Small sign shops, schools and makerspaces want to cut and engrave wood, acrylic, leather and card in their own rooms. They need a floor-standing CO2 laser engraving and cutting machine that one person can run. Most work is flat sheet. Some is boxes, some is cups and bottles that must turn under the beam, and some is boards longer than the machine. Customers bring their own water chiller, air pump and exhaust duct.

The maker is a small sheet-metal and machine-building shop. It has little money for dedicated tooling, and two people assemble each machine with hand tools.

| Need | Target or limit |
|---|---|
| Volume | 400 a year |
| Flat work | stock sheets of 600 x 400 mm, worked to the edges |
| Tall work | up to 180 mm high |
| Long boards | any length, 600 mm wide, 35 mm thick |
| Round work | 60 to 120 mm diameter, 250 mm long |
| Work on the bed | 15 kg |
| Engraving speed | 500 mm/s |
| Cutting | 6 mm acrylic in one pass |
| Length | at most 1500 mm |
| Access | rolls complete through an 800 mm doorway |
| Mass, dry | at most 135 kg |
| Laser safety | Class 1 to EN 60825-1 with all guards shut; opening a guard stops the beam. Long boards may run in a supervised mode, with a warning |
| Connections | 230 V socket, 150 mm duct, 8 mm bore water and air hoses |
| Works cost | at most €2,600 |
| Dedicated tooling | at most €5,000 in all |

## Design

**What the work asks of the beam**

Cutting 6 mm acrylic in one pass points to about 60 W. A metal radio-frequency tube of that power is short, but it would take too much of €2,600. I choose a sealed, water-cooled glass tube, 1200 mm long and 55 mm in diameter. It strikes at about 30 kV, so its anode must stay clear of sheet metal.

The tube is too long and fragile to ride on the axes. It lies still at the rear, and three mirrors bring the beam to a moving head.

**A tube longer than the cabinet**

The work bay is 805 mm wide. With an electrical bay on its right, the cabinet comes to 1060 mm, which is shorter than the tube. A cabinet as long as the tube would add 275 mm of roof, front, rear and floor: (1890 x 1.2 + 700 x 2) x 275 mm³, or about 8 kg of steel. A box of 116 x 160 mm round the protruding end weighs under 2 kg, so the box wins. It leaves 25.8 mm between the anode end and its end wall.

A folded bulkhead and shelf close the tube off from the work. The shelf drains into the work bay, because a water leak must not reach the electrics.

**Guides that don't trust the sheet metal**

Rails bolted to the cabinet walls would save a frame. But 1.2 mm sheet moves with every weld and every lean on the lid. The Y rails therefore sit on a welded frame of 30 x 30 x 4 mm square tube, carried by four posts on two floor sills. Its rail holes are tapped in a jig after welding. Three M5 bolts tie the tube's shelf to this frame, so tube, first mirror and rails keep their places together.

**Moving the head at 500 mm/s**

A 20-tooth pulley with a 3 mm belt gives 60 mm a turn, so 600 mm/s needs 600 rpm. A 0.4 N m stepper then pulls 0.4 / 0.00955 = 42 N at most; I rate it at 30 N.

The gantry beam is a 20 x 35 mm aluminium extrusion on rails 735 mm apart. With 10 N at mid-span and I = 53,000 mm⁴ it sags 0.02 mm. Its top and bottom walls are 5 mm thick, to take threads.

Driving the gantry from one side saves a belt. But 0.02 mm of play in a 45.4 mm guide block grows to 0.02 x 735 / 45.4 = 0.32 mm at the far end. One double-shaft motor therefore drives a belt on each side. Its clamp couplings hold at any angle, which lets the fitter square the gantry.

**A bed for card, boxes and boards**

Four Tr12x3 screws carry the bed. Four motors could drift apart, and they cost more than one motor with one belt. At 30% screw efficiency, 1.2 N m lifts 2π x 0.3 x 1.2 / 0.003 = 750 N; I rate the lift at 550 N. Work and bed together weigh roughly 220 N. Covers over the belt also catch offcuts and the spent beam.

Long boards enter through fold-down flaps, front and rear. They must pass under the frame, whose underside is at 805 mm from the floor, while the normal focus is at 814 mm. Raising the frame would raise the whole beam path. Instead the lens tube slides in a collet: drawn out 11 mm, it puts the focus at 803 mm.

**Round work**

A chuck would need a different grip for each cup. Two driven rollers of 22 mm diameter take them all. Their axes can be set 65 to 90 mm apart, and the unit lifts out for flat work.

**Keeping the beam inside**

The lid and all six other guards have a switch in one loop, which holds in two relays. One relay takes both mains poles off the tube supply; the other opens its enable signal. A key at the rear bridges only the two flaps, and starts a flashing lamp and buzzer. The lid's window is acrylic, which absorbs this wavelength. The beam runs level at 927.5 mm, between the lid's two rows of air slots.

**Making 400 a year without press tools**

- **Cabinet, stand, doors and brackets:** mostly 1.2 and 2 mm DC01, laser-cut, folded and powder-coated. The design repeats legs, flaps and side doors to keep programs and stock few. Thin sheet takes press-in or welded nuts.
- **Frame, sills, posts and bed ties:** sawn steel tube, welded.
- **Carriages, bearing housings and head block:** milled 6061 aluminium. Collet, lens tube, nozzle and rollers are turned from the same alloy.
- **Tube saddles:** milled from cast PA6, with sponge liners.
- **Gantry beam and bed blades:** aluminium extrusions, each with its own die. Two saw cuts in each blade take its keepers.
- **Extension liner:** 3 mm polycarbonate sheet, sawn and folded cold.
- **Bought:** laser tube and its supply, optics, motors, rails, belts, lift screws, drag chains, honeycomb, hinges, latches, gas struts, fan, casters and electrical units.

**Order of assembly**

1. Weld and coat the stand, cabinet, frame, bed and lid. Bolt the cabinet to the stand and hang the rear flap.
2. Fit the lift motor and lower bearings, then lower the bed frame with its screws through the roof opening and fit the belt.
3. Slide the inner frame, with its Y drive, in from the front. It is 786 mm wide over its idler bolts and the opening 805 mm.
4. Add gantry, second mirror, head and drag chains; square the gantry. Lay the blades on the bed frame, screw their keepers down and lay the honeycomb on top.
5. Fit the first mirror, saddles and tube, then electrics, hoses and the extension with its liner glued in.
6. Hang the front flap, doors, cover and lid. Test earth, leaks and interlocks, and align the beam.

**Check against the brief**

- **Volume:** not shown. 400 a year is about eight a week, so the shop's hours for each machine have to be worked out.
- **Flat work:** met. Travel is 610 x 410 mm between stops, and 605 x 405 mm once the home sensors have taken their 5 mm.
- **Tall work:** met, 204 mm from focus to the lowest bed position.
- **Long boards:** met for flat boards only. There is 685 mm between the posts and the bed sensor's screws, and about 42 mm of height. A board in focus clears the frame by only 1.8 mm, so a warped one will catch. For those the lens tube must draw out further, and its grip in the collet has to be checked by sum first.
- **Round work:** met. The gap between rollers closes to 43 mm, and a 120 mm cup tops out 188 mm above the bed at most, within the 204 mm under the focus. The rollers are 300 mm long, for work of 250 mm.
- **Bed load:** met, roughly 220 N against 550 N. The blades rest on two channels, 55 mm in from the bed's front and rear edges. At an edge, 15 kg turns them with 147 N x 55 mm = 8.1 N m, and blades and honeycomb weigh against it with only 35 N x 170 mm = 6 N m. A keeper screwed into each channel therefore laps over the blades in their notches and holds them down. Six screws free them for cleaning.
- **Speed:** missed near the edges of a full sheet. The drive makes 600 mm/s at 600 rpm, but the motor's pull at that speed must still be read from its torque curve, and engraving quality is to be tested. But a 600 mm sheet leaves only 2.5 mm of run-up at each side, and at 10 m/s² the head needs 12.5 mm to reach 500 mm/s, so fast engraving must slow down near the edges. Will the buyer accept that? More run-up needs a longer beam and a wider bay.
- **Cutting 6 mm acrylic:** to be tested.
- **Length:** met, 1337 mm over the extension and the left door's latches, and about 1370 mm with a caster's pedal turned outward.
- **Doorway:** met, 766 mm from handle to exhaust spigot.
- **Mass:** estimated at 106 to 120 kg, the upper figure with the rotary unit; to be weighed.
- **Class 1:** missed, since scattered light can reach the air slots in the lid, the front door and the left door. Baffles must block every straight path through them, both from the work and from the belt covers where the spent beam lands, without starving the exhaust. Their shape has to be worked out, and there is little room: at the front of its travel the head comes within 16 mm of the lid. Opening a guard stops the beam through two relays, but each guard has one switch, and a switch that sticks shut goes unnoticed. Each guard needs a second switch, all seven in a second loop, and a safety relay must keep the beam off when the loops disagree. The flap key then needs a third pole, to bridge the flaps in that loop too; all this adds to the works cost. The wiring of that loop has to be worked out, and a place for the relay: safety relays are commonly 22.5 mm wide, and the rail in the electrical bay has 14 mm free at one end and just under 10 mm at the other, so its whole row must move up to make room. With baffles and second loop in place, Class 1 is still to be tested.
- **Connections:** met. A C14 inlet takes the lead from the 230 V socket, the spigot is 148 mm for a 150 mm duct, and the barbs fit 8 mm hose.
- **Works cost:** not costed; parts and labour must be priced before release. The glass tube, the single lift motor and the repeated sheet parts serve it.
- **Tooling:** not costed. It needs two extrusion dies and the drilling and tapping jigs, whose prices must be added up by then too.

Two more points stay open. There is no focus probe, so a careless user can jog thick work into the nozzle. The head needs a probe that halts the lift, and a place for it has to be found before release. The 25.8 mm at the anode is well over the 10 mm that 30 kV jumps in an even field at 3 kV/mm, but dust and sharp edges shorten that margin, so it needs a high-voltage test. Between sharp points 30 kV can jump about 30 mm, so a polycarbonate liner, 3 mm thick, covers the extension's end and the last 70 mm of its sides. At 15 kV/mm it withstands 45 kV, and any way round it to bare steel is over 50 mm long.

The model still has single switches, open slots and no focus probe. All three must be put right before it is released; the run-up waits for the buyer's answer.

design.py (build123d, millimetres) builds the pieces and their assembly, and ends with product, the parts list, where each made piece names the folder of its shop programs. Its other words: bodies: what moves as one, the first standing still; joins: how the copies of a body hold; joints: a tree, each at 0 in the pose drawn; stops: copies that meet at the end of a range; loops: pins that close a linkage; couples: gears, screws, belts and cables; followers: pushed along until they touch; cables: drawn only; order: each copy with the way it comes from, and how far; show: about six seconds of the product at work; carries: the load of its use; yearly: how many are made in a year; spec: the ratings, loads, sizes and flows of such a product; drives: what moves each axis; tools: tool points with their payload; harnesses: wires and cables with their ends, holds and runs, cut to length. Part 1 of 9:

FILE: design.py
"""CO2 laser engraver and cutter, 600 x 400 mm, 60 W, on a wheeled stand."""
import math

from build123d import *

# x runs right from the cabinet's left wall, y back from its front, z up from the floor.

# ---- Stock
SHEET, PLATE, LUG = 1.2, 2, 3
CLEAR = {3: 3.4, 4: 4.5, 5: 5.5, 6: 6.6, 8: 9}
COARSE = {3: 0.5, 4: 0.7, 5: 0.8, 6: 1, 8: 1.25, 10: 1.5}
CLINCH_HOLE = {3: 4.2, 4: 5.4, 5: 6.4}
STANDOFF_HOLE, STANDOFF_LENGTH = 7.1, 10
NUT = {3: (5.5, 2.4), 4: (7, 3.2), 5: (8, 4.7), 6: (10, 5.2), 8: (13, 6.8), 10: (16, 8.4)}
WELD_NUT = {5: (10, 4, 0.7), 6: (11, 5, 0.75), 8: (14, 6.5, 0.9), 10: (17, 8, 1.15)}  # DIN 929: flats, height, pilot
WELD_NUT_HOLE = {5: 7, 6: 8, 8: 10.5, 10: 12.5}
WASHER = {3: (3.2, 7, 0.5), 4: (4.3, 9, 0.8), 5: (5.3, 10, 1), 6: (6.4, 12, 1.6)}
LARGE_WASHER = (4.3, 12, 1.6)
BUMPER, EDGE, SEAM = 3, 0.3, 0.5

# ---- Cabinet
WIDTH, DEPTH = 1060, 700
BOTTOM, TOP = 450, 1060
KNEE, SLOPE_DEPTH = 1020, 120
ROOF = [(DEPTH, TOP), (SLOPE_DEPTH, TOP), (0, KNEE), (0, BOTTOM)]
FLOOR_TOP, FLOOR_RIM = BOTTOM + PLATE, 20
BAY_LEFT, BAY_RIGHT = 60, 865
BAY_MID, BAY_WIDTH = (BAY_LEFT + BAY_RIGHT) / 2, BAY_RIGHT - BAY_LEFT
BULKHEAD_Y, BULKHEAD_FLANGE, SHELF = 562, 25, 853
CHEEK_DEPTH, CHEEK_LOW, CHEEK_FLANGE = 20, 955, 14
BEAM_STOP, BEAM_STOP_Y, BEAM_STOP_Z = (45, 112), 13, 916
SKID_WIDTH, SKID_HEIGHT, SKID_SPAN = 45, 16, 716
GAP = 1.5

# ---- Stand
LEG_WIDTH, LEG_BOTTOM, LEG_TOE = 50, 70, 60
LEG_HEIGHT = BOTTOM - LEG_BOTTOM
WAIST, WAIST_ANGLE, WAIST_RADIUS = 70, 70, 92
LEG_X = (LEG_WIDTH / 2, WIDTH - LEG_WIDTH / 2)
LEG_BOLT_Y = (60, 350, 640)
CROSS_RAIL_HEIGHT, CROSS_RAIL_DEPTH, CROSS_RAIL_SCREWS = 80, 30, 48
CASTER_Y, CASTER_WHEEL, CASTER_TRAIL = (75, 625), 50, 18

# ---- Lid, flaps and doors
LID_LOW, LID_HINGE_Y, LID_RIM, LID_HINGE_SPAN = 808, 501, 15, 600
LID_WIDTH = BAY_WIDTH - 4
LID_OPEN = 70
LID_SLOTS, LID_SLOT_PITCH, LID_SLOT, LID_SLOT_Z = 53, 12.8, (30, 4), (885, 955)
LID_SKIRT, LID_LIP, LID_REST_Y, LID_SWITCH_Y = 30, 11, 200, 140
WINDOW, WINDOW_Y, WINDOW_LAP, WINDOW_THICK = (624, 270), 305, 20, 4
HANDLE_SPAN, HANDLE_Z, HANDLE_OUT, HANDLE_DROP = 100, 849, 13, 30
STRUT_FOOT, STRUT_HEAD = (435, 1000), (240, 1043)  # two struts of 80 N, 30% more when in, balance the lid within 3 N m at every angle
STRUT_STROKE, STRUT_OFF, STRUT_EYE = 120, 11, 8
STRUT_PAD, HINGE_BRACKET, HANDLE_THREAD = (50, 24), (160, 30), 8
HINGE, HINGE_THICK, HINGE_HOLES, HINGE_GAP = 40, 5, 25, 1
FLAP_HINGE_Z, FLAP_HEIGHT, FLAP_LIP, FLAP_HINGE_SPAN = 756, 48, 9, 492
FLAP_MID = HINGE_GAP + FLAP_HEIGHT / 2
DOOR_RIM, DOOR_PIVOT = 18, 10
FRONT_DOOR_LOW, FRONT_DOOR_HEIGHT, FRONT_LATCH_SPAN = 475, 231, 492
SIDE_DOOR_Y, SIDE_DOOR_WIDTH, SIDE_DOOR_LOW, SIDE_DOOR_HEIGHT, SIDE_LATCH_SPAN = 310, 444, 501, 423, 340
LATCH_CUTOUT, LATCH_INSET, LATCH_TRAVEL = (22, 38), 31.5, 8
BOLT_SLOT, BOLT_DEPTH, BOLT_BITE, BOLT_BEVEL, DOOR_LIP = (16, 6), 10.5, 3, 4.5, 16
STAY_INSET, STAY_DROPS, STAY_ROPE, STAY_BARREL, STAY_TAUT = 25, (9, 50), 1.5, (3.4, 7, 15), 87  # studs under the opening's top, on lip and door
COVER_WIDTH, COVER_HINGE_Y, COVER_HINGE_SPAN = 960, 585, 740
COVER_LATCH_SPAN = 600

# ---- Tube extension
BOX_LENGTH, BOX_DEPTH, BOX_HEIGHT, BOX_FLANGE = 275, 116, 160, 17
BOX_SCREWS = (138, 130)
BOX_LINER = (112, 156, 70, 3)  # width, height, depth, thickness

# ---- Controls and ports
KEYPAD, KEYPAD_CUTOUT, KEYPAD_DEPTH, KEYPAD_X = (168, 110), (154, 96), 24, 965
DEVICE_HOLE, DEVICE_DEPTH = 22.3, 38  # 22 mm panel devices, IEC 60947-5-1
STOP_BUTTON, KEY_SWITCH, PUSH_BUTTONS = (1000, 160), (1000, 225), [(910, 160), (918, 205)]
USB_PORTS, USB_SCREWS, USB_DEPTH, CABLE_PORT = [(44, 923), (44, 888)], 30, 30, (44, 864)
GROMMET_HOLE, UNION_HOLE = 18, 12.5
FAN_Z, FAN_SIZE, FAN_DEPTH, FAN_HOLES, SPIGOT, SPIGOT_LENGTH = 605, 160, 50, 136, 148, 45
WATER_OUT, WATER_IN, AIR_IN = (30, 600), (30, 550), (30, 500)
INLET, OUTLETS, EARTH_STUD = (1010, 533), [(1010, 595), (1010, 640)], (965, 505)
INLET_CUTOUT, OUTLET_CUTOUT = (28, 48), (32.5, 25)
INLET_COUPLER, INLET_FUSE, INLET_ROCKER, ROCKER, ROCKER_THROW = -4, -18.5, 14.5, (19, 12), 24
HATCH_X, HATCH_WIDTH, HATCH_HEIGHT, HATCH_DEPTH, HATCH_WINDOW = 867, 96, 234, 148, (86, 180)  # drawer of the tube supply
HATCH_PLAY, HATCH_LAP, HATCH_SCREW_SPAN = 2, 7, 60
BAY_FAN, BAY_FAN_SIZE, BAY_FAN_DEPTH, BAY_FAN_HOLES, FLAP_KEY = (1010, 698), 60, 25, 50, (1010, 755)
SHELF_PORTS = {"water in": (15, 582), "water out": (15, 620), "cover": (44, 680)}
SHELF_GLANDS, ANODE_LEAD, CATHODE_LEAD = {"Cathode gland": (900, 590), "Anode gland": (1035, 668)}, 5, 3.2
SHELF_DRAINS, DRAIN = [(300, 675), (700, 675)], 10
PARTITION_PORTS = {"gantry": (651, 820), "lift": (533, 490), "fan": (640, 490), "lamp": (530, 990), "lid": (100, 990), "bed": (33, 620)}
LAMP_LENGTH, LAMP_Z, WARNING_LAMP = 500, 1015, (440, 950)
FLOW_SWITCH_Z, FLOW_SWITCH_AXIS, FLOW_SWITCH_LENGTH, FLOW_SWITCH_STUDS = 730, 14, 84, [(-28, 14), (28, 14)]
REED, REED_SPACER, FLAP_REED_DROP = (8, 28, 14), 6, 12  # interlocks of doors and flaps
FRONT_MAGNET, SIDE_MAGNET, FLAP_MAGNET = 200, 390, 42  # each at the edge that opens widest
TIE_MOUNT, TIE_SLOT, TIE_BRIDGE = (19, 4), (5, 2), 7
STRAP_LENGTH, BOX_STRAP, KEYPAD_LEAD, LOOM_BEND = 160, 90, 200, 22
BULKHEAD_STUDS, LID_EARTH, COVER_EARTH = [(200, 1038), (700, 1038)], (100, 476), (600, 610)  # studs of the earth straps
FLOOR_STUDS, DOOR_EARTH, FRONT_EARTH = [(60, 240), (980, 240), (420, 38)], (0, 25), (54, 25)
REAR_EARTH, BOX_EARTH = (1035, 930), (85, 0)  # the extension's strap lies outside, at the rear
WATER_HOSE, HOSE_BORE, HOSE_BEND, HOSE_GRIP, HOSE_CLIP = 12, 8, 55, 16, (11.4, 8, 0.8)
SERRATED, RING_LUG, RING_BARREL = (4.3, 8, 0.8), (4.3, 8, 0.8), (5.4, 7, 15)

# ---- Beam path
BEAM_Z, BEAM_X, TUBE_Y = 927.5, 62, 625
TUBE_START, TUBE_LENGTH, TUBE_D, TUBE_NECK = 108, 1200, 55, 28
NIPPLE_IN, NIPPLE_RISE, NIPPLE_BEND, ELECTRODE_IN, ELECTRODE_PIN, BOOT_LENGTH = 55, 38, 22, 30, 26, 18
SADDLE_X, SADDLE_WIDTH, SADDLE_THICK, SADDLE_EAR = (380, 960), 88, 12, 19
LINER, LINER_SQUEEZE, LINER_ARC = 5, 1.6, 170
SADDLE_SCREWS, SADDLE_FOOT_SCREWS, SADDLE_BOLT_DROP = 76, 40, 42
MIRROR_D, MIRROR_THICK, MIRROR_THREAD = 20, 3, 21
MIRROR_PLATE, MIRROR_SEAT, MIRROR_GAP = (43, 30, 7), 1, 1
MIRROR_BACK = MIRROR_SEAT + MIRROR_GAP + MIRROR_PLATE[2]
MIRROR_BOSS, MIRROR_LIP, LIP_CHAMFER, MIRROR_RECESS = 23, 1, 0.6, (24, 5)
RING_PITCH, RING_LENGTH, RING_WALL, RING_SLOT = 0.5, 5, 2, (2, 1)
ADJUSTERS = [(-18, 11.5), (18, 11.5), (18, -11.5)]
SPRING_SCREWS, MIRROR_SPRING, SPRING_D, SPRING_WIRE = [(-11.5, 11.5), (11.5, 11.5), (11.5, -11.5)], 7, 4.6, 0.5
ADJUSTER_SHANK, ADJUSTER_LENGTH, ADJUSTER_HEAD = 16, 23, 6.5
STAND_ANGLE, STAND_THICK, STAND_SCREWS, STAND_SLOT = (90, 30), 6, [(-12, -17), (12, -17)], 9
STAND_RELIEF = (32, 14)  # the beam comes and goes at 45 degrees
DOUBLER, DOUBLER_AT, SHELF_TIES = (122, 60), (111, 610), [(95, 590), (160, 625), (760, 625)]  # the shelf is bolted to the guide frame

# ---- Head: about the lens axis, from the top of its plate
X_LIMITS, Y_LIMITS = (150, 760), (50, 460)
HEAD_X, HEAD_Y = X_LIMITS[1], Y_LIMITS[1]
HEAD_BLOCK, HEAD_PORT, PORT_Z = (32, 30, 41), 19, 24.5
HEAD_Z = BEAM_Z - PORT_Z
HEAD_SCREWS, HEAD_TAP_DEPTH, HEAD_BORE = [(-12, 11.5), (12, 11.5)], 6, 16
COLLET_D, COLLET_PITCH, COLLET_THREADED, COLLET_END = 23, 0.75, (-28, -15), -33
COLLET_SLITS, COLLET_SLIT, COLLET_SLIT_TOP = (55, 145), 1.2, -12
COLLET_THREAD, COLLET_SPIGOT, COLLET_SOCKET = 20, 6, 8  # M20x1 into the head block
NUT_D, NUT_TOP, NUT_END = 29, -19, -37
LENS_TUBE_D, LENS_TUBE_TOP, NOZZLE_D, NOZZLE_TIP = 20.5, -4, 18, -79
LENS_D, LENS_Z, LENS_THICK = 18, -38, 2  # focus 50.8: 9.8 under the nozzle, and within the flaps' passage with the tube 11 out
NOZZLE_JOINT, NOZZLE_THREAD, NOZZLE_PITCH, APERTURE = -28.5, 19, 0.75, 14  # tube and nozzle part just over the lens
O_RING, O_RING_SQUEEZE = (15, 1.5), 0.25  # the O-ring that holds the lens down
AIR_BORE, THROAT, ORIFICE = 12, (8, -74), 2.5
ELBOW_Z, ELBOW_ANGLE, ELBOW_REACH, ELBOW_RISE = -60, -66, 28, 23
POINTER_X, POINTER_Y, POINTER_Z, POINTER_TILT = 31, -9, -12, 28.2  # aimed past the nozzle at the focus
POINTER_D, POINTER_LENGTH, POINTER_OFF, POINTER_SCREW_Z, POINTER_POST = 6, 22, 9, -4, (10, 8)
POINTER_HOLDER = ((-4, 16), (-5, 5), (-11, 5))
HEAD_LOOM = [(9, 80.5, 8), (7, 74, 30), (18, 55, 38), (26, 35, 39), (30, 20, 37)]  # hose and lead, from the chain to where they part
HEAD_HOSE, HEAD_LEAD = (126, (42, -25, 18)), (78, (50, -12, 20))  # free length from there, and the point that each bows to; slack for the whole focus travel

# ---- Guides: mini rail 12 with long blocks
RAIL_WIDTH, RAIL_HEIGHT, RAIL_PITCH, RAIL_END, RAIL_SEAT = 12, 8, 25, 10, 3.5
X_RAIL_HOLES, Y_RAIL_HOLES = 28, 20
BLOCK_LENGTH, BLOCK_WIDTH, BLOCK_TOP, BLOCK_HOLES = 45.4, 27, 13, 20
X_BLOCK_OFF = 8.5
STOP_HEIGHT, STOP_D, STOP_SPIGOT = 4, 10, (5.9, -4)

# ---- Gantry: y from the lens axis
GANTRY_Y, GANTRY_SECTION, GANTRY_ENDS = 36, (20, 35), (88, 812)
GANTRY_TOP = HEAD_Z - PLATE - BLOCK_TOP
GANTRY_LOW = GANTRY_TOP - GANTRY_SECTION[1]
CARRIAGE_THICK, CARRIAGE_Y = 5, (20, 63)
GANTRY_SCREW_X, X_TRAY_SCREW_X = (150, 172, 753, 775), (200, 360, 520, 680)
X_RAIL_MID = sum(X_LIMITS) / 2 + X_BLOCK_OFF
X_BELT_Y, X_BELT_Z, X_IDLER_X, X_MOTOR_X, X_MOTOR_Y, X_CLAMP_OFF = 60, 877, 104, 835, 43, 28
X_BRACKET_SCREWS = [(X_MOTOR_X - 15, 56), (X_MOTOR_X + 15, 56)]
X_SENSOR, FLAG_LAP = (804, 871), 5  # a steel flag trips each sensor that far ahead of the end stop
X_LINK, Y_LINK, CHAIN_END = (17, 15, 20), (20, 19, 25), 30  # width, height and pitch of a link
CHAIN_SCREWS = (-24, -15)
X_CHAIN_Y, X_CHAIN_OFF, X_CHAIN_FIXED, X_CHAIN_LINKS = 80.5, 29, 480, 23
Y_CHAIN_X, Y_CHAIN_OFF, Y_CHAIN_FIXED, Y_CHAIN_LINKS, Y_CHAIN_RADIUS = 31.5, 50, 290, 14, 38
X_TRAY_TIES, MOTOR_LEAD_TIES, Y_TRAY_TIES = [(x, X_CHAIN_Y) for x in (130, 250, 370)], [(x, 54) for x in (510, 650)], [(62, 435), (72, 300)]
LOOM_POST, LOOM_POST_WIDTH, LOOM_HEIGHT, LOOM_POST_SCREWS = (45, 54), 18, 51, [(10, -4.5), (10, 4.5)]
UNDER_BEAM_X = 720  # the gap between chain tray and carriage

# ---- Inner frame and Y drive
FRAME_TUBE, FRAME_WALL, FRAME_Y = 30, 4, (24, 640)
FRAME_X = (95, 830)
FRAME_TOP = GANTRY_LOW - CARRIAGE_THICK - BLOCK_TOP
FRAME_LOW, FRAME_Z = FRAME_TOP - FRAME_TUBE, FRAME_TOP - FRAME_TUBE / 2
Y_RAIL_MID = sum(Y_LIMITS) / 2 + GANTRY_Y
Y_BELT_OFF, Y_IDLER_Y, Y_SHAFT_Y, Y_CLAMP_OFF = 33, 45, 580, 54
Y_DRIVE_RISE = 6  # the motor hangs no lower than the frame, so that long stock passes
Y_DRIVE_Z = FRAME_Z + Y_DRIVE_RISE
Y_SHAFT_START = 33  # from the motor's middle
Y_SENSOR, Y_TRAY, Y_TRAY_SCREW_Y = (536, 823), (200, 530), (215, 290, 360)
POST_Y, POST_CAP, POST_SCREWS, POST_SCREW_OFF = (55, 595), 4, 11, -23
SILL_SECTION, SILL_Y = (40, 20), (24, 690)
SILL_TOP = FLOOR_TOP + SILL_SECTION[1]

# ---- Drive parts
NEMA17 = dict(size=42, length=40, holes=31, spigot=22, shaft=5, reach=24)
NEMA23 = dict(size=57, length=56, holes=47.14, spigot=38.1, shaft=8, reach=21)
MOTOR_SOCKET, MOTOR_CORNER, MOTOR_CAP = 5, 3, 11
PULLEY_TEETH, PULLEY_3M, PULLEY_5M, PULLEY_FACE, PULLEY_HUB = 20, 18.34, 30.69, 10, 7
SET_SCREW_Z = PULLEY_FACE / 2 + 1 + PULLEY_HUB / 2
BELT_PITCH, BELT_TOOTH = 3, 1.2
BELT_LEAD = BELT_PITCH * PULLEY_TEETH
BELT_WIDTH, BELT_BACK, IDLER_SLEEVE, TENSIONER_D = 9, 1.2, 13, 22
BELT_SQUEEZE, TAKE_UP = 0.2, 14
CLAMP, CLAMP_SCREWS, JAW = (24, 20), 14, 4
SHAFT_FLAT = (8, 0.5)
COUPLING_D, COUPLING_ENDS, COUPLING_HUB, COUPLING_SLIT, COUPLING_SEAT = 25, (-9, 15), 8, 1, 4
COUPLING_SCREWS = [(8, COUPLING_ENDS[0] + COUPLING_HUB / 2), (8, COUPLING_ENDS[1] - COUPLING_HUB / 2)]
HOUSING, HOUSING_SCREWS, BEARING = (54, 28, 10), 44, (8, 22, 7)  # bearing 608; the screws come out past a lift pulley
SENSOR, SENSOR_REACH, SENSOR_TAIL, SENSOR_SCREWS = 18, 28, 6, 11

# ---- Bed and lift
BED_SIZE, BED_Y, BED_TOP, BED_LIMITS = (640, 450), 255, 760, (605, 815)
HONEYCOMB_THICK, HONEYCOMB_RIM, HONEYCOMB_CELL = 15, 18, 19
BLADES, BLADE_PITCH, BLADE_SECTION, BLADE_SEAT = 16, 40, (3, 25), 10
BLADE_PLAY = 0.6  # in the bare slot; the powder coat takes up to 0.25 of it
BED_CHANNEL, BED_TIE, BED_TIE_SPAN = (40, 30), 20, 560
BLADE_NOTCH, KEEPER_FOOT, KEEPER_SCREWS = (2.5, 12), 14, [(x, 8) for x in (-280, 0, 280)]
FENCE_HEIGHT, FENCE_PLAY = 32, 1
BED_STACK = HONEYCOMB_THICK + BLADE_SECTION[1] - BLADE_SEAT + BED_CHANNEL[1]
LIFT_Y, LIFT_SCREW, LIFT_LEAD, LIFT_BELT_Z = (105, 405), 12, 3, 500
BEARING_PAD = 5
LIFT_FOOT = SILL_TOP + BEARING_PAD + HOUSING[2]
LIFT_NUT_FLANGE, LIFT_NUT_BODY, LIFT_NUT_SCREWS, COLLAR = 5, 25, 32, 8
LIFT_NUT_D, LIFT_NUT_RIM, LIFT_NUT_FLOAT = 18, 40, 1.3  # each nut finds its screw before it is tightened
LIFT_MOTOR_Y, LIFT_MOTOR_Z, TENSIONER_SPAN, TENSIONER_Y = 520, 517, 60, 419
LIFT_BRACKET_SCREWS = [(x, y) for x in (-72, 72) for y in (-60, 20)]
GUARD_DEPTH, GUARD_FOOT, GUARD_END, GUARD_JOINT = 362, 18, 100, 0.5  # covers of the lift belt

# ---- Rotary attachment: about the driven ends of its rollers, from the top of its base
ROTARY_X, ROTARY_WIDTH = 600, 150
ROTARY_ENDS, ROTARY_RIM = (-320, 115), 12
ROLLER_D, ROLLER_SPAN, ROLLER_Z, ROLLER_POST = 22, 90, 53, (20, 8)
ROLLER_BAND, ROLLER_BAND_X = (11, 0.5), -165
ROLLER_LENGTH, ROLLER_SHOULDER = 300, (10, 1)
ROLLER_BEARING, ROLLER_POST_SCREWS, ROLLER_TAP_DEPTH, ROLLER_SHIFT = (8, 16, 5), 11, 9, 25  # bearing 688
ROTARY_BELT_X, ROTARY_MOTOR, LONG_NEMA23 = 20, (38, 28, 36), dict(NEMA23, length=76)
ROTARY_BRACKET, ROTARY_FOOT, ROTARY_FOOT_SCREWS = 4, 24, [(-16, -70), (-16, 18)]
SNUB, SNUB_D = (6, 48), 16  # wraps the belt round the motor's pulley
JOCKEY, JOCKEY_RANGE, JOCKEY_ARM = (-19, 20), (-58, -14), (-68, 32)  # takes up the belt at any span of the rollers
ROTARY_SOCKET, ROTARY_SOCKET_ENDS, ROTARY_SOCKET_PINS, ROTARY_LEAD = (552, 777), (-14, 14), 3.5, 330

# ---- Electrical bay: middle on the mounting plate, size, screw places, and ports as (face, place along it, height, pins, pitch)
PANEL, PANEL_Z, PANEL_SCREWS, DEVICE_ROW, LOW_ROW = (420, 400), 708, (396, 376), -45, -177
PLUG, SCREWS, TABS, TERMINAL, TAB, DIN_ENTRY = 3.81, 9.5, 12, 5.2, 8, 12
HV_THREAD, HV_THREADED, HV_WELL, HV_GRIP = 16, 8, (10, 40), (22, 25)  # the anode's contact lies at the bottom of a deep well
UP, DOWN, FORE, AFT = (0, 1), (0, -1), (-1, 0), (1, 0)
CONTROLLER = dict(at=(-95, 137), size=(175, 110, 30), screws=[(x, y) for x in (-93, 93) for y in (-45, 45)],
                  ports={"bed": (DOWN, -70, 15, 6, PLUG), "x": (DOWN, -40, 15, 3, PLUG), "y": (DOWN, -25, 15, 3, PLUG), "z": (DOWN, -10, 15, 3, PLUG),
                         "power": (DOWN, 3, 15, 2, PLUG), "u": (DOWN, 16, 15, 3, PLUG), "laser": (DOWN, 35, 15, 5, PLUG), "gantry": (DOWN, 65, 15, 8, PLUG),
                         "keypad": (UP, -65, 15, 6, 2.5), "stick": (UP, -25, 15, 4, 3), "computer": (UP, 10, 15, 4, 2)})
LOW_SUPPLY = dict(at=(108, 133), size=(159, 97, 30), screws=[(-85, 0), (85, 0)], ports={"out": (DOWN, -45, 15, 4, SCREWS), "in": (DOWN, 12, 15, 3, 5.08)})
DRIVER = dict(size=(34, 104, 76), screws=[(0, -57), (0, 57)], ports={"step": (UP, 0, 15, 3, PLUG), "power": (DOWN, 0, 14, 2, PLUG), "motor": (DOWN, 0, 30, 4, PLUG)})
DRIVER_PLACES = [(u, DEVICE_ROW) for u in (-180, -135, -90)]
ROTARY_DRIVER = dict(at=(-100, LOW_ROW), screws=[(v, u) for u, v in DRIVER["screws"]])
FILTER = dict(at=(130, LOW_ROW), size=(64, 44, 30), screws=[(-38, 0), (38, 0)],
              ports={"line": (AFT, 0, 20, 2, SCREWS), "load": (FORE, 0, 20, 2, SCREWS)})  # earthed by its case
DIN_RAIL = dict(at=(72, DEVICE_ROW), length=270, screws=[(-128, 0), (128, 0)])
DIN_DEVICES = {"Control terminals": (-22, 12, TERMINAL, 46, 40), "Interlock relay": (20, 4, TERMINAL, 76, 60), "Fuse terminals": (40.5, 3, 6.2, 58, 60),
               "Laser relay": (62.5, 4, 5.6, 82, 68), "Mains terminals": (106.5, 12, TERMINAL, 46, 40), "Contactor": (156.5, 5, 7.2, 82, 60),
               "Breaker": (184, 2, 9, 82, 68)}  # middle, terminals a side, their pitch, length, height
DUCT = dict(size=(400, 25, 60), screws=[(-190, 0), (190, 0)])
DUCT_PLACES, DUCT_SLOTS, DUCT_BEAD = [(0, 42), (0, -140)], (25, 15), 0.5
TUBE_SUPPLY = dict(at=(618, 633), size=(144, 207, 91), screws=[(x, y) for x in (-55, 55) for y in (-109, 109)],
                   ports={"mains": (DOWN, -35, 65, 3, 5.08), "control": (UP, -45, 45, 6, PLUG), "return": (UP, -15, 65, 2, 5.08), "anode": (UP, 45, 70, 1, HV_THREAD)})

CUT = Mode.SUBTRACT


# ======================================================================== Sketches and features

def pair(span, mid=0):
    return [mid - span / 2, mid + span / 2]


def row(count, pitch, mid=0):
    return [mid + (i - (count - 1) / 2) * pitch for i in range(count)]


def grid(us, vs):
    return [(u, v) for u in us for v in vs]


def square(span, mid=(0, 0)):
    return grid(pair(span, mid[0]), pair(span, mid[1]))


def outline(points):
    """A polygon; a third number rounds that corner."""
    turning = sum(a[0] * b[1] - b[0] * a[1] for a, b in zip(points, [*points[1:], points[0]]))
    with BuildSketch() as sketch:
        Polygon(*[p[:2] for p in (points if turning > 0 else points[::-1])], align=None)
        for u, v, radius in (p for p in points if len(p) == 3):
            fillet(sketch.vertices().sort_by_distance((u, v, 0))[0], radius)
    return sketch.sketch


def circles(points, d):
    with BuildSketch() as sketch:
        with Locations(*points):
            Circle(d / 2)
    return sketch.sketch


def rectangles(points, width, height, radius=0):
    with BuildSketch() as sketch:
        with Locations(*points):
            RectangleRounded(width, height, radius) if radius else Rectangle(width, height)
    return sketch.sketch


def slots(points, length, width, angle=0):
    with BuildSketch() as sketch:
        with Locations(*points):
            SlotOverall(length, width, rotation=angle)
    return sketch.sketch


def hexagons(points, flats):
    with BuildSketch() as sketch:
        with Locations(*points):
            RegularPolygon(flats / 2, 6, major_radius=False)
    return sketch.sketch


def shifted(points, distance):
    """The line through the points, moved to its left."""
    ways = [(Vector(b[:2]) - Vector(a[:2])).normalized() for a, b in zip(points, points[1:])]
    moved = []
    for p, a, b in zip(points, [ways[0], *ways], [*ways, ways[-1]]):
        mitre = (a + b) * (distance / (1 + a.dot(b)))
        moved.append((p[0] - mitre.Y, p[1] + mitre.X))
    return moved


def folded(points, thick=SHEET):
    """The section of a bent sheet that lies to the left of the points. The inside radius is one thickness, or a point's third number."""
    other = shifted(points, thick)
    near, far = [points[0]], [other[0]]
    for a, p, b, q in zip(points, points[1:], points[2:], other[1:]):
        radius = p[2] if len(p) == 3 else thick
        left = (p[0] - a[0]) * (b[1] - p[1]) > (p[1] - a[1]) * (b[0] - p[0])
        near.append((*p[:2], radius + thick * left))
        far.append((*q, radius + thick * (not left)))
    return outline([*near, points[-1], other[-1], *far[::-1]])


def pad(axis, sketch, start, end, mode=Mode.ADD):
    """Extrudes a sketch between two stations of an axis. The sketch is in y, z for "x"; x, z for "y"; x, y for "z"."""
    plane, way = {"x": (Plane.YZ, Vector(1, 0, 0)), "y": (Plane.XZ, Vector(0, 1, 0)), "z": (Plane.XY, Vector(0, 0, 1))}[axis]
    extrude(Pos(way * min(start, end)) * (plane * sketch), abs(end - start), dir=way, mode=mode)


def pocket(axis, sketch, start, end):
    pad(axis, sketch, start, end, CUT)


def drill(axis, points, d, start, end):
    pocket(axis, circles(points, d), start, end)


def block(xs, ys, zs, mode=Mode.ADD):
    pad("z", rectangles([(sum(xs) / 2, sum(ys) / 2)], abs(xs[1] - xs[0]), abs(ys[1] - ys[0])), *zs, mode)


def turn(profile, at=(0, 0), mode=Mode.ADD):
    """Revolves a profile of (diameter, z) about an upright axis."""
    section = Plane.XZ * outline([(p[0] / 2, *p[1:]) for p in profile])
    revolve(Pos(*at) * section, Axis((*at, 0), (0, 0, 1)), mode=mode)


def solid(profile):
    """Closes a turned outline on its axis."""
    return [(0, profile[0][1]), *profile, (0, profile[-1][1])]


def groove(d, other, start, end):
    """A ring turned out between two diameters."""
    turn([(d, start), (other, start), (other, end), (d, end)], mode=CUT)


def straight_knurl(d, teeth, start, end):
    with BuildSketch() as grooves:
        with PolarLocations(d / 2, teeth):
            RegularPolygon(0.3, 4)
    pocket("z", grooves.sketch, start, end)


def blind_threads(face, points, d, depth, pitch=None):
    """Threads under a face; the tap drill goes three pitches deeper."""
    pitch = pitch or COARSE[d]
    extrude(face * circles(points, d), -depth, mode=CUT)
    extrude(face * circles(points, d - pitch), -depth - 3 * pitch, mode=CUT)


def countersink(points, d, top, depth):
    """Holes for ISO 10642 screws whose heads lie flush with the face at z = top."""
    head = 2.24 * d
    for at in points:
        turn([(0, top), (head, top), (CLEAR[d], top - (head - CLEAR[d]) / 2), (CLEAR[d], top - depth), (0, top - depth)], at, CUT)


def pan(width, low, high, rim, top_rim=None, thick=SHEET):
    """A sheet with its face on z = 0 and its four edges folded down; the corners are relieved."""
    half, bend = width / 2, 2 * thick
    pad("x", folded([(high, -(top_rim or rim)), (high, 0), (low, 0), (low, -rim)], thick), bend - half, half - bend)
    pad("y", folded([(half, -rim), (half, 0), (-half, 0), (-half, -rim)], thick), low + bend, high - bend)


def barbs(width, length):
    """Two catches on a body that snaps into a cut-out of the sheet under z = 0."""
    for side in (-1, 1):
        edge = side * width / 2
        pad("y", outline([(edge - side, -SHEET), (edge + side * 0.5, -SHEET), (edge - side * 0.2, -6), (edge - side, -6)]), *pair(length))


ORIGIN = [(0, 0)]


def hinge_holes(span, line, side, mid=0):
    """The holes for one leaf of each of two hinges."""
    return [(u, line + side * HINGE_HOLES / 2) for centre in pair(span, mid) for u in pair(HINGE_HOLES, centre)]


def stay_studs(width, level):
    """The studs of a door's two stays, in an opening of that width."""
    return grid(pair(width - 2 * STAY_INSET), [level])


def rail_screws(holes, mid=0):
    """Every other hole of a rail, counted from both ends."""
    return [u for i, u in enumerate(row(holes, RAIL_PITCH, mid)) if min(i, holes - 1 - i) % 2 == 0]


def under_roof(inset=SHEET):
    """The two bends of the roof line, top first, on a line that lies inside it."""
    return [(*p, SHEET) for p in shifted(ROOF, inset)[1:3]]


# ======================================================================== Stand

def leg_front_line():
    """The waisted front of a leg from top to bottom, about its middle height."""
    toe = LEG_HEIGHT / 2 - LEG_TOE
    hollow = toe - WAIST / math.tan(math.radians(WAIST_ANGLE))
    return [(0, LEG_HEIGHT / 2), (0, toe), (WAIST, hollow, WAIST_RADIUS), (WAIST, -hollow, WAIST_RADIUS), (0, -toe), (0, -LEG_HEIGHT / 2)]


def make_leg_side():
    line = leg_front_line()
    line[1], line[4] = (*line[1], 2 * SHEET), (*line[4], 2 * SHEET)
    with BuildPart() as part:
        pad("x", outline([*line, (DEPTH, -LEG_HEIGHT / 2, 2 * PLATE), (DEPTH, LEG_HEIGHT / 2)]), *pair(SHEET))
    return part.part


def make_leg_front():
    with BuildPart() as part:
        pad("x", folded(leg_front_line()), *pair(LEG_WIDTH - 2 * SHEET))
        drill("y", grid([0], pair(CROSS_RAIL_SCREWS)), WELD_NUT_HOLE[6], WAIST, WAIST + SHEET)
    return part.part


def make_leg_back():
    half = LEG_HEIGHT / 2
    with BuildPart() as part:
        pad("x", folded([(SHEET, -half), (DEPTH, -half), (DEPTH, half)], PLATE), *pair(LEG_WIDTH - 2 * SHEET))
        drill("z", grid([0], CASTER_Y), WELD_NUT_HOLE[10], -half, PLATE - half)
        drill("y", grid([0], pair(CROSS_RAIL_SCREWS)), WELD_NUT_HOLE[6], DEPTH - PLATE, DEPTH)
    return part.part


def make_leg_top():
    with BuildPart() as part:
        block(pair(LEG_WIDTH - 2 * SHEET), (SHEET, DEPTH - PLATE), (-PLATE, 0))
        drill("z", grid([0], LEG_BOLT_Y), WELD_NUT_HOLE[8], -PLATE, 0)
    return part.part


def make_cross_rail():
    half = CROSS_RAIL_HEIGHT / 2
    with BuildPart() as part:
        pad("x", folded([(CROSS_RAIL_DEPTH, half), (0, half), (0, -half), (CROSS_RAIL_DEPTH, -half)]), *pair(WIDTH - 2 * LEG_WIDTH - 2))
        pad("y", rectangles(ORIGIN, WIDTH, CROSS_RAIL_HEIGHT - 4 * SHEET, 2), 0, SHEET)  # the web runs on over both legs
        drill("y", grid(pair(WIDTH - LEG_WIDTH), pair(CROSS_RAIL_SCREWS)), CLEAR[6], 0, SHEET)
    return part.part


CASTER_AXLE = (CASTER_TRAIL, CASTER_WHEEL / 2 - LEG_BOTTOM)


def make_caster_stem():
    with BuildPart() as part:
        turn([(0, 15), (10, 15), (10, 0), (28, 0), (38, -4), (38, -7), (12, -7), (12, -12), (20, -12), (20, -14), (0, -14)])
    return part.part


def make_caster_fork():
    axle_x, axle_z = CASTER_AXLE
    cheek = outline([(-14, -11), (-11, -28, 12), (axle_x - 5, axle_z - 9, 7), (axle_x + 10, axle_z - 8, 7), (axle_x + 10, -11)])
    with BuildPart() as part:
        pad("z", circles(ORIGIN, 42), -12, -7)
        block((0, axle_x + 10), pair(29), (-12, -9))
        for side in (-1, 1):
            pad("y", cheek, side * 12, side * 14.5)
            pad("y", hexagons([CASTER_AXLE], 10), side * 14.5, side * 18)
            pad("y", circles([(axle_x + 3, -19), (axle_x - 9, -19)], 6), side * 14.5, side * 16)  # rivets of pedal and brake
        pad("y", circles([CASTER_AXLE], 8), *pair(24))
        pad("y", folded([(axle_x + 4, -13), (axle_x + 20, -18), (axle_x + 42, -28)], PLATE), *pair(24))  # brake pedal
        drill("z", ORIGIN, 12.2, -12, -7)
    return part.part


def make_caster_wheel():
    with BuildPart() as part:
        turn([(8.2, -11.8), (16, -11.8), (18, -7), (34, -7), (36, -10.5), (CASTER_WHEEL, -10.5, 4),
              (CASTER_WHEEL, 10.5, 4), (36, 10.5), (34, 7), (18, 7), (16, 11.8), (8.2, 11.8)])
    return part.part


# ======================================================================== Cabinet: its large sheets share the machine's origin

GUARD_SIDE = SILL_SECTION[0] / 2 + PLATE  # from a lift screw outward
GUARD_MIDDLE = FRAME_X[1] - FRAME_X[0] - 2 * (GUARD_END - GUARD_SIDE + GUARD_JOINT)
END_GUARD_SCREWS, BELT_GUARD_SCREWS = (grid(xs, pair(GUARD_DEPTH + GUARD_FOOT)) for xs in ([45], pair(GUARD_MIDDLE - 80)))
END_GUARDS, BELT_GUARD = [Pos(x, BED_Y, FLOOR_TOP) * Rot(0, 0, angle) for x, angle in zip(FRAME_X, (0, 180))], Pos(BAY_MID, BED_Y, FLOOR_TOP)


def on_plan(place, points):
    """Where points of a place lie in the machine's x and y."""
    return [tuple((place * Pos(*p)).position)[:2] for p in points]


GUARD_NUTS = [p for place in END_GUARDS for p in on_plan(place, END_GUARD_SCREWS)] + on_plan(BELT_GUARD, BELT_GUARD_SCREWS)


def make_floor():
    """Underside up: the rims are folded away from z = 0."""
    with BuildPart() as part:
        pan(WIDTH - 2 * SHEET, SHEET, DEPTH - SHEET, FLOOR_RIM, thick=PLATE)
        drill("z", grid(pair(WIDTH - LEG_WIDTH), LEG_BOLT_Y), CLEAR[8], -PLATE, 0)
        drill("z", [(WIDTH / 2 - BAY_MID - x, LIFT_MOTOR_Y + y) for x, y in LIFT_BRACKET_SCREWS], CLINCH_HOLE[5], -PLATE, 0)
        drill("z", [(WIDTH / 2 - x, y) for x, y in GUARD_NUTS], CLINCH_HOLE[4], -PLATE, 0)
        drill("z", [(WIDTH / 2 - x, y) for x, y in FLOOR_STUDS], 4, -PLATE, 0)
    return part.part


SLOPE = Plane((KEYPAD_X, SLOPE_DEPTH / 2, (KNEE + TOP) / 2), (1, 0, 0), (0, KNEE - TOP, SLOPE_DEPTH))
COVER_SCREWS, BRIDGE_NUTS = hinge_holes(COVER_HINGE_SPAN, COVER_HINGE_Y, -1, WIDTH / 2), hinge_holes(LID_HINGE_SPAN, LID_HINGE_Y, 1, BAY_MID)


def make_hood():
    bay = (BAY_LEFT, BAY_RIGHT)
    with BuildPart() as part:
        pad("x", folded(ROOF), 0, WIDTH)
        block(bay, (0, DEPTH), (FLAP_HINGE_Z - HINGE_GAP, TOP), CUT)
        block(bay, (0, SHEET), (FRONT_DOOR_LOW, FRONT_DOOR_LOW + FRONT_DOOR_HEIGHT), CUT)
        block(pair(COVER_WIDTH, WIDTH / 2), (COVER_HINGE_Y - HINGE_GAP, DEPTH), (TOP - SHEET, TOP), CUT)
        extrude(SLOPE * rectangles(ORIGIN, *KEYPAD_CUTOUT), -SHEET, mode=CUT)
        drill("z", [STOP_BUTTON, KEY_SWITCH, *PUSH_BUTTONS], DEVICE_HOLE, TOP - SHEET, TOP)
        drill("z", COVER_SCREWS[2:], CLEAR[4], TOP - SHEET, TOP)
        drill("y", hinge_holes(FLAP_HINGE_SPAN, FLAP_HINGE_Z, -1, BAY_MID), CLEAR[4], 0, SHEET)
    return part.part


def make_roof_bridge():
    """Between lid and tube cover; its welds to the hood are ground flush, and its folded edge carries the lid's hinges."""
    front = LID_HINGE_Y + HINGE_GAP
    with BuildPart() as part:
        pad("x", folded([(COVER_HINGE_Y - HINGE_GAP, TOP), (front, TOP), (front, TOP - BULKHEAD_FLANGE)]), BAY_LEFT, BAY_RIGHT)
        drill("z", BRIDGE_NUTS, CLINCH_HOLE[4], TOP - SHEET, TOP)
        drill("z", COVER_SCREWS[:2], CLEAR[4], TOP - SHEET, TOP)
    return part.part


BRACKET_THREADS = grid(pair(HINGE_HOLES), [COVER_HINGE_Y - HINGE_HOLES / 2 - BULKHEAD_Y - SHEET])


def make_hinge_bracket():
    """Carries a hinge of the tube cover; about the corner between roof and bulkhead."""
    length, drop = HINGE_BRACKET
    with BuildPart() as part:
        pad("x", folded([(COVER_HINGE_Y - HINGE_GAP - BULKHEAD_Y - 2 * SHEET, 0), (0, 0), (0, -drop)], LUG), *pair(length))
        drill("z", BRACKET_THREADS, 4, -LUG, 0)
    return part.part


def make_strut_pad():
    """Spreads a force in the sheet: behind a gas strut's stud, and under the shelf's right tie."""
    with BuildPart() as part:
        pad("z", rectangles(ORIGIN, *STRUT_PAD, 3), 0, LUG)
        drill("z", ORIGIN, CLEAR[6], 0, LUG)
    return part.part


def side_wall():
    pad("x", outline([(DEPTH - SHEET, BOTTOM), (DEPTH - SHEET, TOP - SHEET), *under_roof(), (SHEET, BOTTOM)]), 0, SHEET)
    pocket("x", rectangles([(SIDE_DOOR_Y, SIDE_DOOR_LOW + SIDE_DOOR_HEIGHT / 2)], SIDE_DOOR_WIDTH, SIDE_DOOR_HEIGHT), 0, SHEET)


def make_left_wall():
    with BuildPart() as part:
        side_wall()
        drill("x", [(SHELF_PORTS["water out"][1] - v, FLOW_SWITCH_Z + u) for u, v in FLOW_SWITCH_STUDS], 4, 0, SHEET)
    return part.part


BOX_HOLES = grid(pair(BOX_SCREWS[0], TUBE_Y), pair(BOX_SCREWS[1], BEAM_Z))
USB_HOLES = [(u, z) for y, z in USB_PORTS for u in pair(USB_SCREWS, y)]


def make_right_wall():
    with BuildPart() as part:
        side_wall()
        pocket("x", rectangles([(TUBE_Y, BEAM_Z)], BOX_DEPTH - 12, BOX_HEIGHT - 24, 8), 0, SHEET)
        drill("x", BOX_HOLES, CLINCH_HOLE[4], 0, SHEET)
        pocket("x", rectangles(USB_PORTS, 15, 8, 1), 0, SHEET)
        drill("x", USB_HOLES, CLEAR[3], 0, SHEET)
        drill("x", [CABLE_PORT], GROMMET_HOLE, 0, SHEET)
    return part.part


def grille(mid, d, count, width):
    """A round field of slots that keeps fingers from a fan."""
    for z in row(count, 1.5 * width):
        pocket("y", slots([(mid[0], mid[1] + z)], 2 * math.sqrt((d / 2) ** 2 - z ** 2), width), 0, SHEET)


HATCH_MID = (HATCH_X + HATCH_WIDTH / 2, TUBE_SUPPLY["at"][1])
HATCH_SCREWS = grid(pair(HATCH_SCREW_SPAN, HATCH_MID[0]), pair(HATCH_HEIGHT + 2 * (HATCH_PLAY + HATCH_LAP), HATCH_MID[1]))
TUBE_SUPPLY_HOLES = [(TUBE_SUPPLY["at"][0] + u, TUBE_SUPPLY["at"][1] + v) for u, v in TUBE_SUPPLY["screws"]]


def make_supply_drawer():
    """Carries the tube supply, and comes out through the rear wall with it."""
    face, edge, z = DEPTH + PLATE, HATCH_X + HATCH_WIDTH + HATCH_LAP, HATCH_MID[1]
    bend = HATCH_X + 2 * PLATE
    with BuildPart() as part:
        pad("z", folded([(edge, face), (HATCH_X, face), (HATCH_X, face - HATCH_DEPTH)], PLATE), *pair(HATCH_HEIGHT, z))
        pad("y", rectangles([((bend + edge) / 2 + 1, z)], edge - bend - 2, HATCH_HEIGHT + 2 * HATCH_PLAY + 4 * HATCH_LAP, 3), DEPTH, face)
        pocket("x", rectangles([TUBE_SUPPLY["at"]], *HATCH_WINDOW, 10), HATCH_X, HATCH_X + PLATE)
        drill("x", TUBE_SUPPLY_HOLES, 4, HATCH_X, HATCH_X + PLATE)
        drill("y", HATCH_SCREWS, CLEAR[4], DEPTH, face)
    return part.part


def make_rear_wall():
    """The whole rear is."""
    with BuildPart() as part:
        block((0, WIDTH), (0, SHEET), (BOTTOM, TOP - SHEET))
        block(pair(COVER_WIDTH, WIDTH / 2), (0, SHEET), (SHELF, TOP), CUT)
        block((BAY_LEFT, BAY_RIGHT), (0, SHEET), (FLAP_HINGE_Z - HINGE_GAP, LID_LOW), CUT)
        drill("y", hinge_holes(FLAP_HINGE_SPAN, FLAP_HINGE_Z, -1, BAY_MID) + square(FAN_HOLES, (BAY_MID, FAN_Z)), CLEAR[4], 0, SHEET)
        grille((BAY_MID, FAN_Z), SPIGOT - 8, 15, 6)
        grille(BAY_FAN, BAY_FAN_SIZE - 4, 9, 4)
        drill("y", square(BAY_FAN_HOLES, BAY_FAN), CLEAR[4], 0, SHEET)
        drill("y", [FLAP_KEY], DEVICE_HOLE, 0, SHEET)
        drill("y", [WATER_OUT, WATER_IN, AIR_IN], UNION_HOLE, 0, SHEET)
        pocket("y", rectangles([INLET], *INLET_CUTOUT), 0, SHEET)
        pocket("y", rectangles(OUTLETS, *OUTLET_CUTOUT), 0, SHEET)
        pocket("y", rectangles([HATCH_MID], HATCH_WIDTH + 1.6, HATCH_HEIGHT + 2 * HATCH_PLAY, 3), 0, SHEET)
        drill("y", HATCH_SCREWS, CLINCH_HOLE[4], 0, SHEET)
        drill("y", [EARTH_STUD, REAR_EARTH], 4, 0, SHEET)
    return part.part


FRONT_PIVOT = (DOOR_PIVOT, FRONT_DOOR_LOW + DOOR_PIVOT)
FLAP_BOLT_Z = FLAP_HINGE_Z + FLAP_MID
PANEL_HOLES = grid(pair(PANEL_SCREWS[0], SIDE_DOOR_Y), pair(PANEL_SCREWS[1], PANEL_Z))
LID_SWITCH_Z, LID_SWITCH_SCREWS = TOP - LID_SKIRT - 11, [(-11.1, -5.15), (11.1, 5.15)]  # microswitch V3


def under_bulkhead_and_roof():
    """The upper edge of an inner wall, from the bulkhead forward."""
    flange = BULKHEAD_Y - BULKHEAD_FLANGE - 1
    return [(BULKHEAD_Y, TOP - 2 * SHEET, 2), (flange, TOP - 2 * SHEET), (flange, TOP - SHEET), *under_roof()]


def make_partition():
    inside, rim, rear = SHEET + 2 * PLATE, BOTTOM + FLOOR_RIM + 1, DEPTH - SHEET
    with BuildPart() as part:
        pad("x", outline([(SHEET, rim), (inside, rim), (inside, FLOOR_TOP), (DEPTH - inside, FLOOR_TOP), (DEPTH - inside, rim), (rear, rim),
                          (rear, SHELF - SHEET), (BULKHEAD_Y, SHELF - SHEET), *under_bulkhead_and_roof()]), 0, SHEET)
        pocket("x", rectangles([(BOLT_DEPTH, FLAP_BOLT_Z), (DEPTH - BOLT_DEPTH, FLAP_BOLT_Z)], *BOLT_SLOT[::-1]), 0, SHEET)
        drill("x", [FRONT_PIVOT], WELD_NUT_HOLE[5], 0, SHEET)
        drill("x", [STRUT_FOOT], CLEAR[6], 0, SHEET)
        drill("x", PANEL_HOLES, STANDOFF_HOLE, 0, SHEET)
        drill("x", [WARNING_LAMP], DEVICE_HOLE, 0, SHEET)
        drill("x", PARTITION_PORTS.values(), GROMMET_HOLE, 0, SHEET)
        drill("x", [ROTARY_SOCKET], UNION_HOLE, 0, SHEET)
        pocket("x", slots([(LID_SWITCH_Y - u, LID_SWITCH_Z + v) for u, v in LID_SWITCH_SCREWS], 8, CLEAR[3], 90), 0, SHEET)  # the switch is set to the lid
    return part.part

def make_bay_cheek():
    """The left jamb of lid, flap and front door; its folded edge stiffens it under the gas strut."""
    low, edge = BOTTOM + FLOOR_RIM + 1, CHEEK_LOW + 3 * SHEET
    with BuildPart() as part:
        pad("x", outline([(SHEET, low), (CHEEK_DEPTH, low), (CHEEK_DEPTH, LID_LOW), (LID_RIM, LID_LOW + 10), (LID_RIM, edge, 6),
                          (BULKHEAD_Y, edge), *under_bulkhead_and_roof()]), 0, SHEET)
        pad("y", folded([(-CHEEK_FLANGE, CHEEK_LOW), (SHEET, CHEEK_LOW), (SHEET, edge)]), 2 * CHEEK_DEPTH, BULKHEAD_Y - CHEEK_DEPTH)
        pocket("x", rectangles([(BOLT_DEPTH, FLAP_BOLT_Z)], *BOLT_SLOT[::-1]), 0, SHEET)
        drill("x", [FRONT_PIVOT], WELD_NUT_HOLE[5], 0, SHEET)
        drill("x", [STRUT_FOOT], CLEAR[6], 0, SHEET)
    return part.part


def make_beam_stop():
    """Laps the lid's left seam, and stops a beam that misses the second mirror."""
    (width, height), corner = BEAM_STOP, 5
    with BuildPart() as part:
        pad("y", outline([(0, -height / 2), (width, -height / 2, corner), (width, height / 2, corner), (0, height / 2)]), 0, PLATE)
    return part.part


def upright(origin, out):
    """A place whose z points out, level, and whose y points up."""
    return Location(Plane(origin, Vector(0, 0, 1).cross(Vector(out)), out))


FIRST_MIRROR = upright((BEAM_X, TUBE_Y, BEAM_Z), (-1, 1, 0))
SECOND_MIRROR = upright((BEAM_X, 0, BEAM_Z), (-1, -1, 0))


def stand_holes(mirror_place):
    return on_plan(mirror_place, [(x, 0, z) for x, z in STAND_SCREWS])


SADDLE_FOOT_OFF = SADDLE_THICK / 2 + 18
SHELF_NUTS = grid([x + SADDLE_FOOT_OFF for x in SADDLE_X], pair(SADDLE_FOOT_SCREWS, TUBE_Y))
LAMP_HOLES = grid(pair(LAMP_LENGTH + 14, BAY_MID), [LAMP_Z])


def make_bulkhead():
    """Front wall and shelf of the tube bay. Over the electrical bay its seams are sealed, and a leak drains into the work bay."""
    with BuildPart() as part:
        pad("x", folded([(BULKHEAD_Y - BULKHEAD_FLANGE, TOP - 2 * SHEET), (BULKHEAD_Y, TOP - 2 * SHEET), (BULKHEAD_Y, SHELF - SHEET),
                         (DEPTH - SHEET, SHELF - SHEET)]), SHEET, WIDTH - SHEET)
        drill("y", [(BEAM_X, BEAM_Z)], 25, BULKHEAD_Y, BULKHEAD_Y + SHEET)
        drill("y", LAMP_HOLES, CLINCH_HOLE[4], BULKHEAD_Y, BULKHEAD_Y + SHEET)
        drill("y", BULKHEAD_STUDS, 4, BULKHEAD_Y, BULKHEAD_Y + SHEET)
        drill("z", SHELF_NUTS, CLINCH_HOLE[4], SHELF - SHEET, SHELF)
        drill("z", SHELF_PORTS.values(), GROMMET_HOLE, SHELF - SHEET, SHELF)
        drill("z", SHELF_GLANDS.values(), UNION_HOLE, SHELF - SHEET, SHELF)
        drill("z", SHELF_DRAINS, DRAIN, SHELF - SHEET, SHELF)
        drill("z", stand_holes(FIRST_MIRROR) + SHELF_TIES, CLEAR[6], SHELF - SHEET, SHELF)
        pocket("z", rectangles(grid(pair(COVER_LATCH_SPAN, WIDTH / 2), [DEPTH - BOLT_DEPTH]), *BOLT_SLOT), SHELF - SHEET, SHELF)
    return part.part


def make_shelf_doubler():
    """Under the shelf: the first mirror stands on it, and two bolts tie it to the guide frame."""
    with BuildPart() as part:
        pad("z", rectangles([DOUBLER_AT], *DOUBLER, 5), -LUG, 0)
        drill("z", stand_holes(FIRST_MIRROR), 4, -LUG, 0)
        drill("z", SHELF_TIES[:2], CLEAR[6], -LUG, 0)
    return part.part


def make_flap_sill():
    """Behind the bar under a flap, about the hinge line: the flap's rest above, keeper and stop of the front door below."""
    top, low = HINGE_GAP - BUMPER, FRONT_DOOR_LOW + FRONT_DOOR_HEIGHT - FLAP_HINGE_Z
    with BuildPart() as part:
        pad("x", folded([(top, -DOOR_RIM), (top, -SHEET), (low, -SHEET), (low, -DOOR_RIM), (low - DOOR_LIP, -DOOR_RIM)]), *pair(BAY_WIDTH))
        drill("z", stay_studs(BAY_WIDTH, low - STAY_DROPS[0]), 4, -DOOR_RIM - SHEET, -DOOR_RIM)
        drill("z", hinge_holes(FLAP_HINGE_SPAN, 0, -1), CLINCH_HOLE[4], -2 * SHEET, 0)
        pocket("y", rectangles(grid(pair(FRONT_LATCH_SPAN), [-BOLT_DEPTH]), *BOLT_SLOT), low, low + SHEET)
    return part.part


def make_door_header():
    with BuildPart() as part:
        pad("x", folded([(16, -SHEET), (0, -SHEET), (0, -DOOR_RIM), (-DOOR_LIP, -DOOR_RIM)]), *pair(SIDE_DOOR_WIDTH))
        drill("z", stay_studs(SIDE_DOOR_WIDTH, -STAY_DROPS[0]), 4, -DOOR_RIM - SHEET, -DOOR_RIM)
        pocket("y", rectangles(grid(pair(SIDE_LATCH_SPAN), [-BOLT_DEPTH]), *BOLT_SLOT), 0, SHEET)
    return part.part


def make_pivot_lug():
    with BuildPart() as part:
        pad("x", outline([(-12, -SHEET), (12, -SHEET), (12, -DOOR_RIM, 4), (-12, -DOOR_RIM, 4)]), *pair(LUG))
        drill("x", [(0, -DOOR_PIVOT)], WELD_NUT_HOLE[5], *pair(LUG))
    return part.part


def make_flap_keeper():
    with BuildPart() as part:
        pad("x", outline([(-15, -SHEET), (15, -SHEET), (15, -DOOR_RIM, 3), (-15, -DOOR_RIM, 3)]), *pair(LUG))
        pocket("x", rectangles([(0, -BOLT_DEPTH)], *BOLT_SLOT), *pair(LUG))
    return part.part


def make_lid_rest():
    with BuildPart() as part:
        pad("z", outline([(0, -10), (13, -10, 3), (13, 10, 3), (0, 10)]), -LUG, 0)
    return part.part


def make_skid():
    """Underside up."""
    with BuildPart() as part:
        pad("y", folded([(SKID_WIDTH / 2, -SKID_HEIGHT), (SKID_WIDTH / 2, 0), (-SKID_WIDTH / 2, 0), (-SKID_WIDTH / 2, -SKID_HEIGHT)]), SHEET, DEPTH - SHEET)
    return part.part


def make_skid_end():
    half = SKID_WIDTH / 2
    with BuildPart() as part:
        pad("y", outline([(half, -SKID_HEIGHT), (half, 0, 2 * SHEET), (-half, 0, 2 * SHEET), (-half, -SKID_HEIGHT)]), 0, SHEET)
    return part.part


def box_section(width, height, wall):
    return {"w": width, "h": height, "wall": wall, "r": wall + 1}


def box_tube(axis, section, start, end):
    width, height, wall, corner = section.values()
    pad(axis, rectangles(ORIGIN, width, height, corner), start, end)
    pocket(axis, rectangles(ORIGIN, width - 2 * wall, height - 2 * wall, corner - wall), start, end)


SILL_TUBE, POST_TUBE = box_section(*SILL_SECTION, FRAME_WALL), box_section(FRAME_TUBE, FRAME_TUBE, PLATE)
FRAME_SECTION, TIE_TUBE = box_section(FRAME_TUBE, FRAME_TUBE, FRAME_WALL), box_section(BED_TIE, BED_TIE, 1.5)
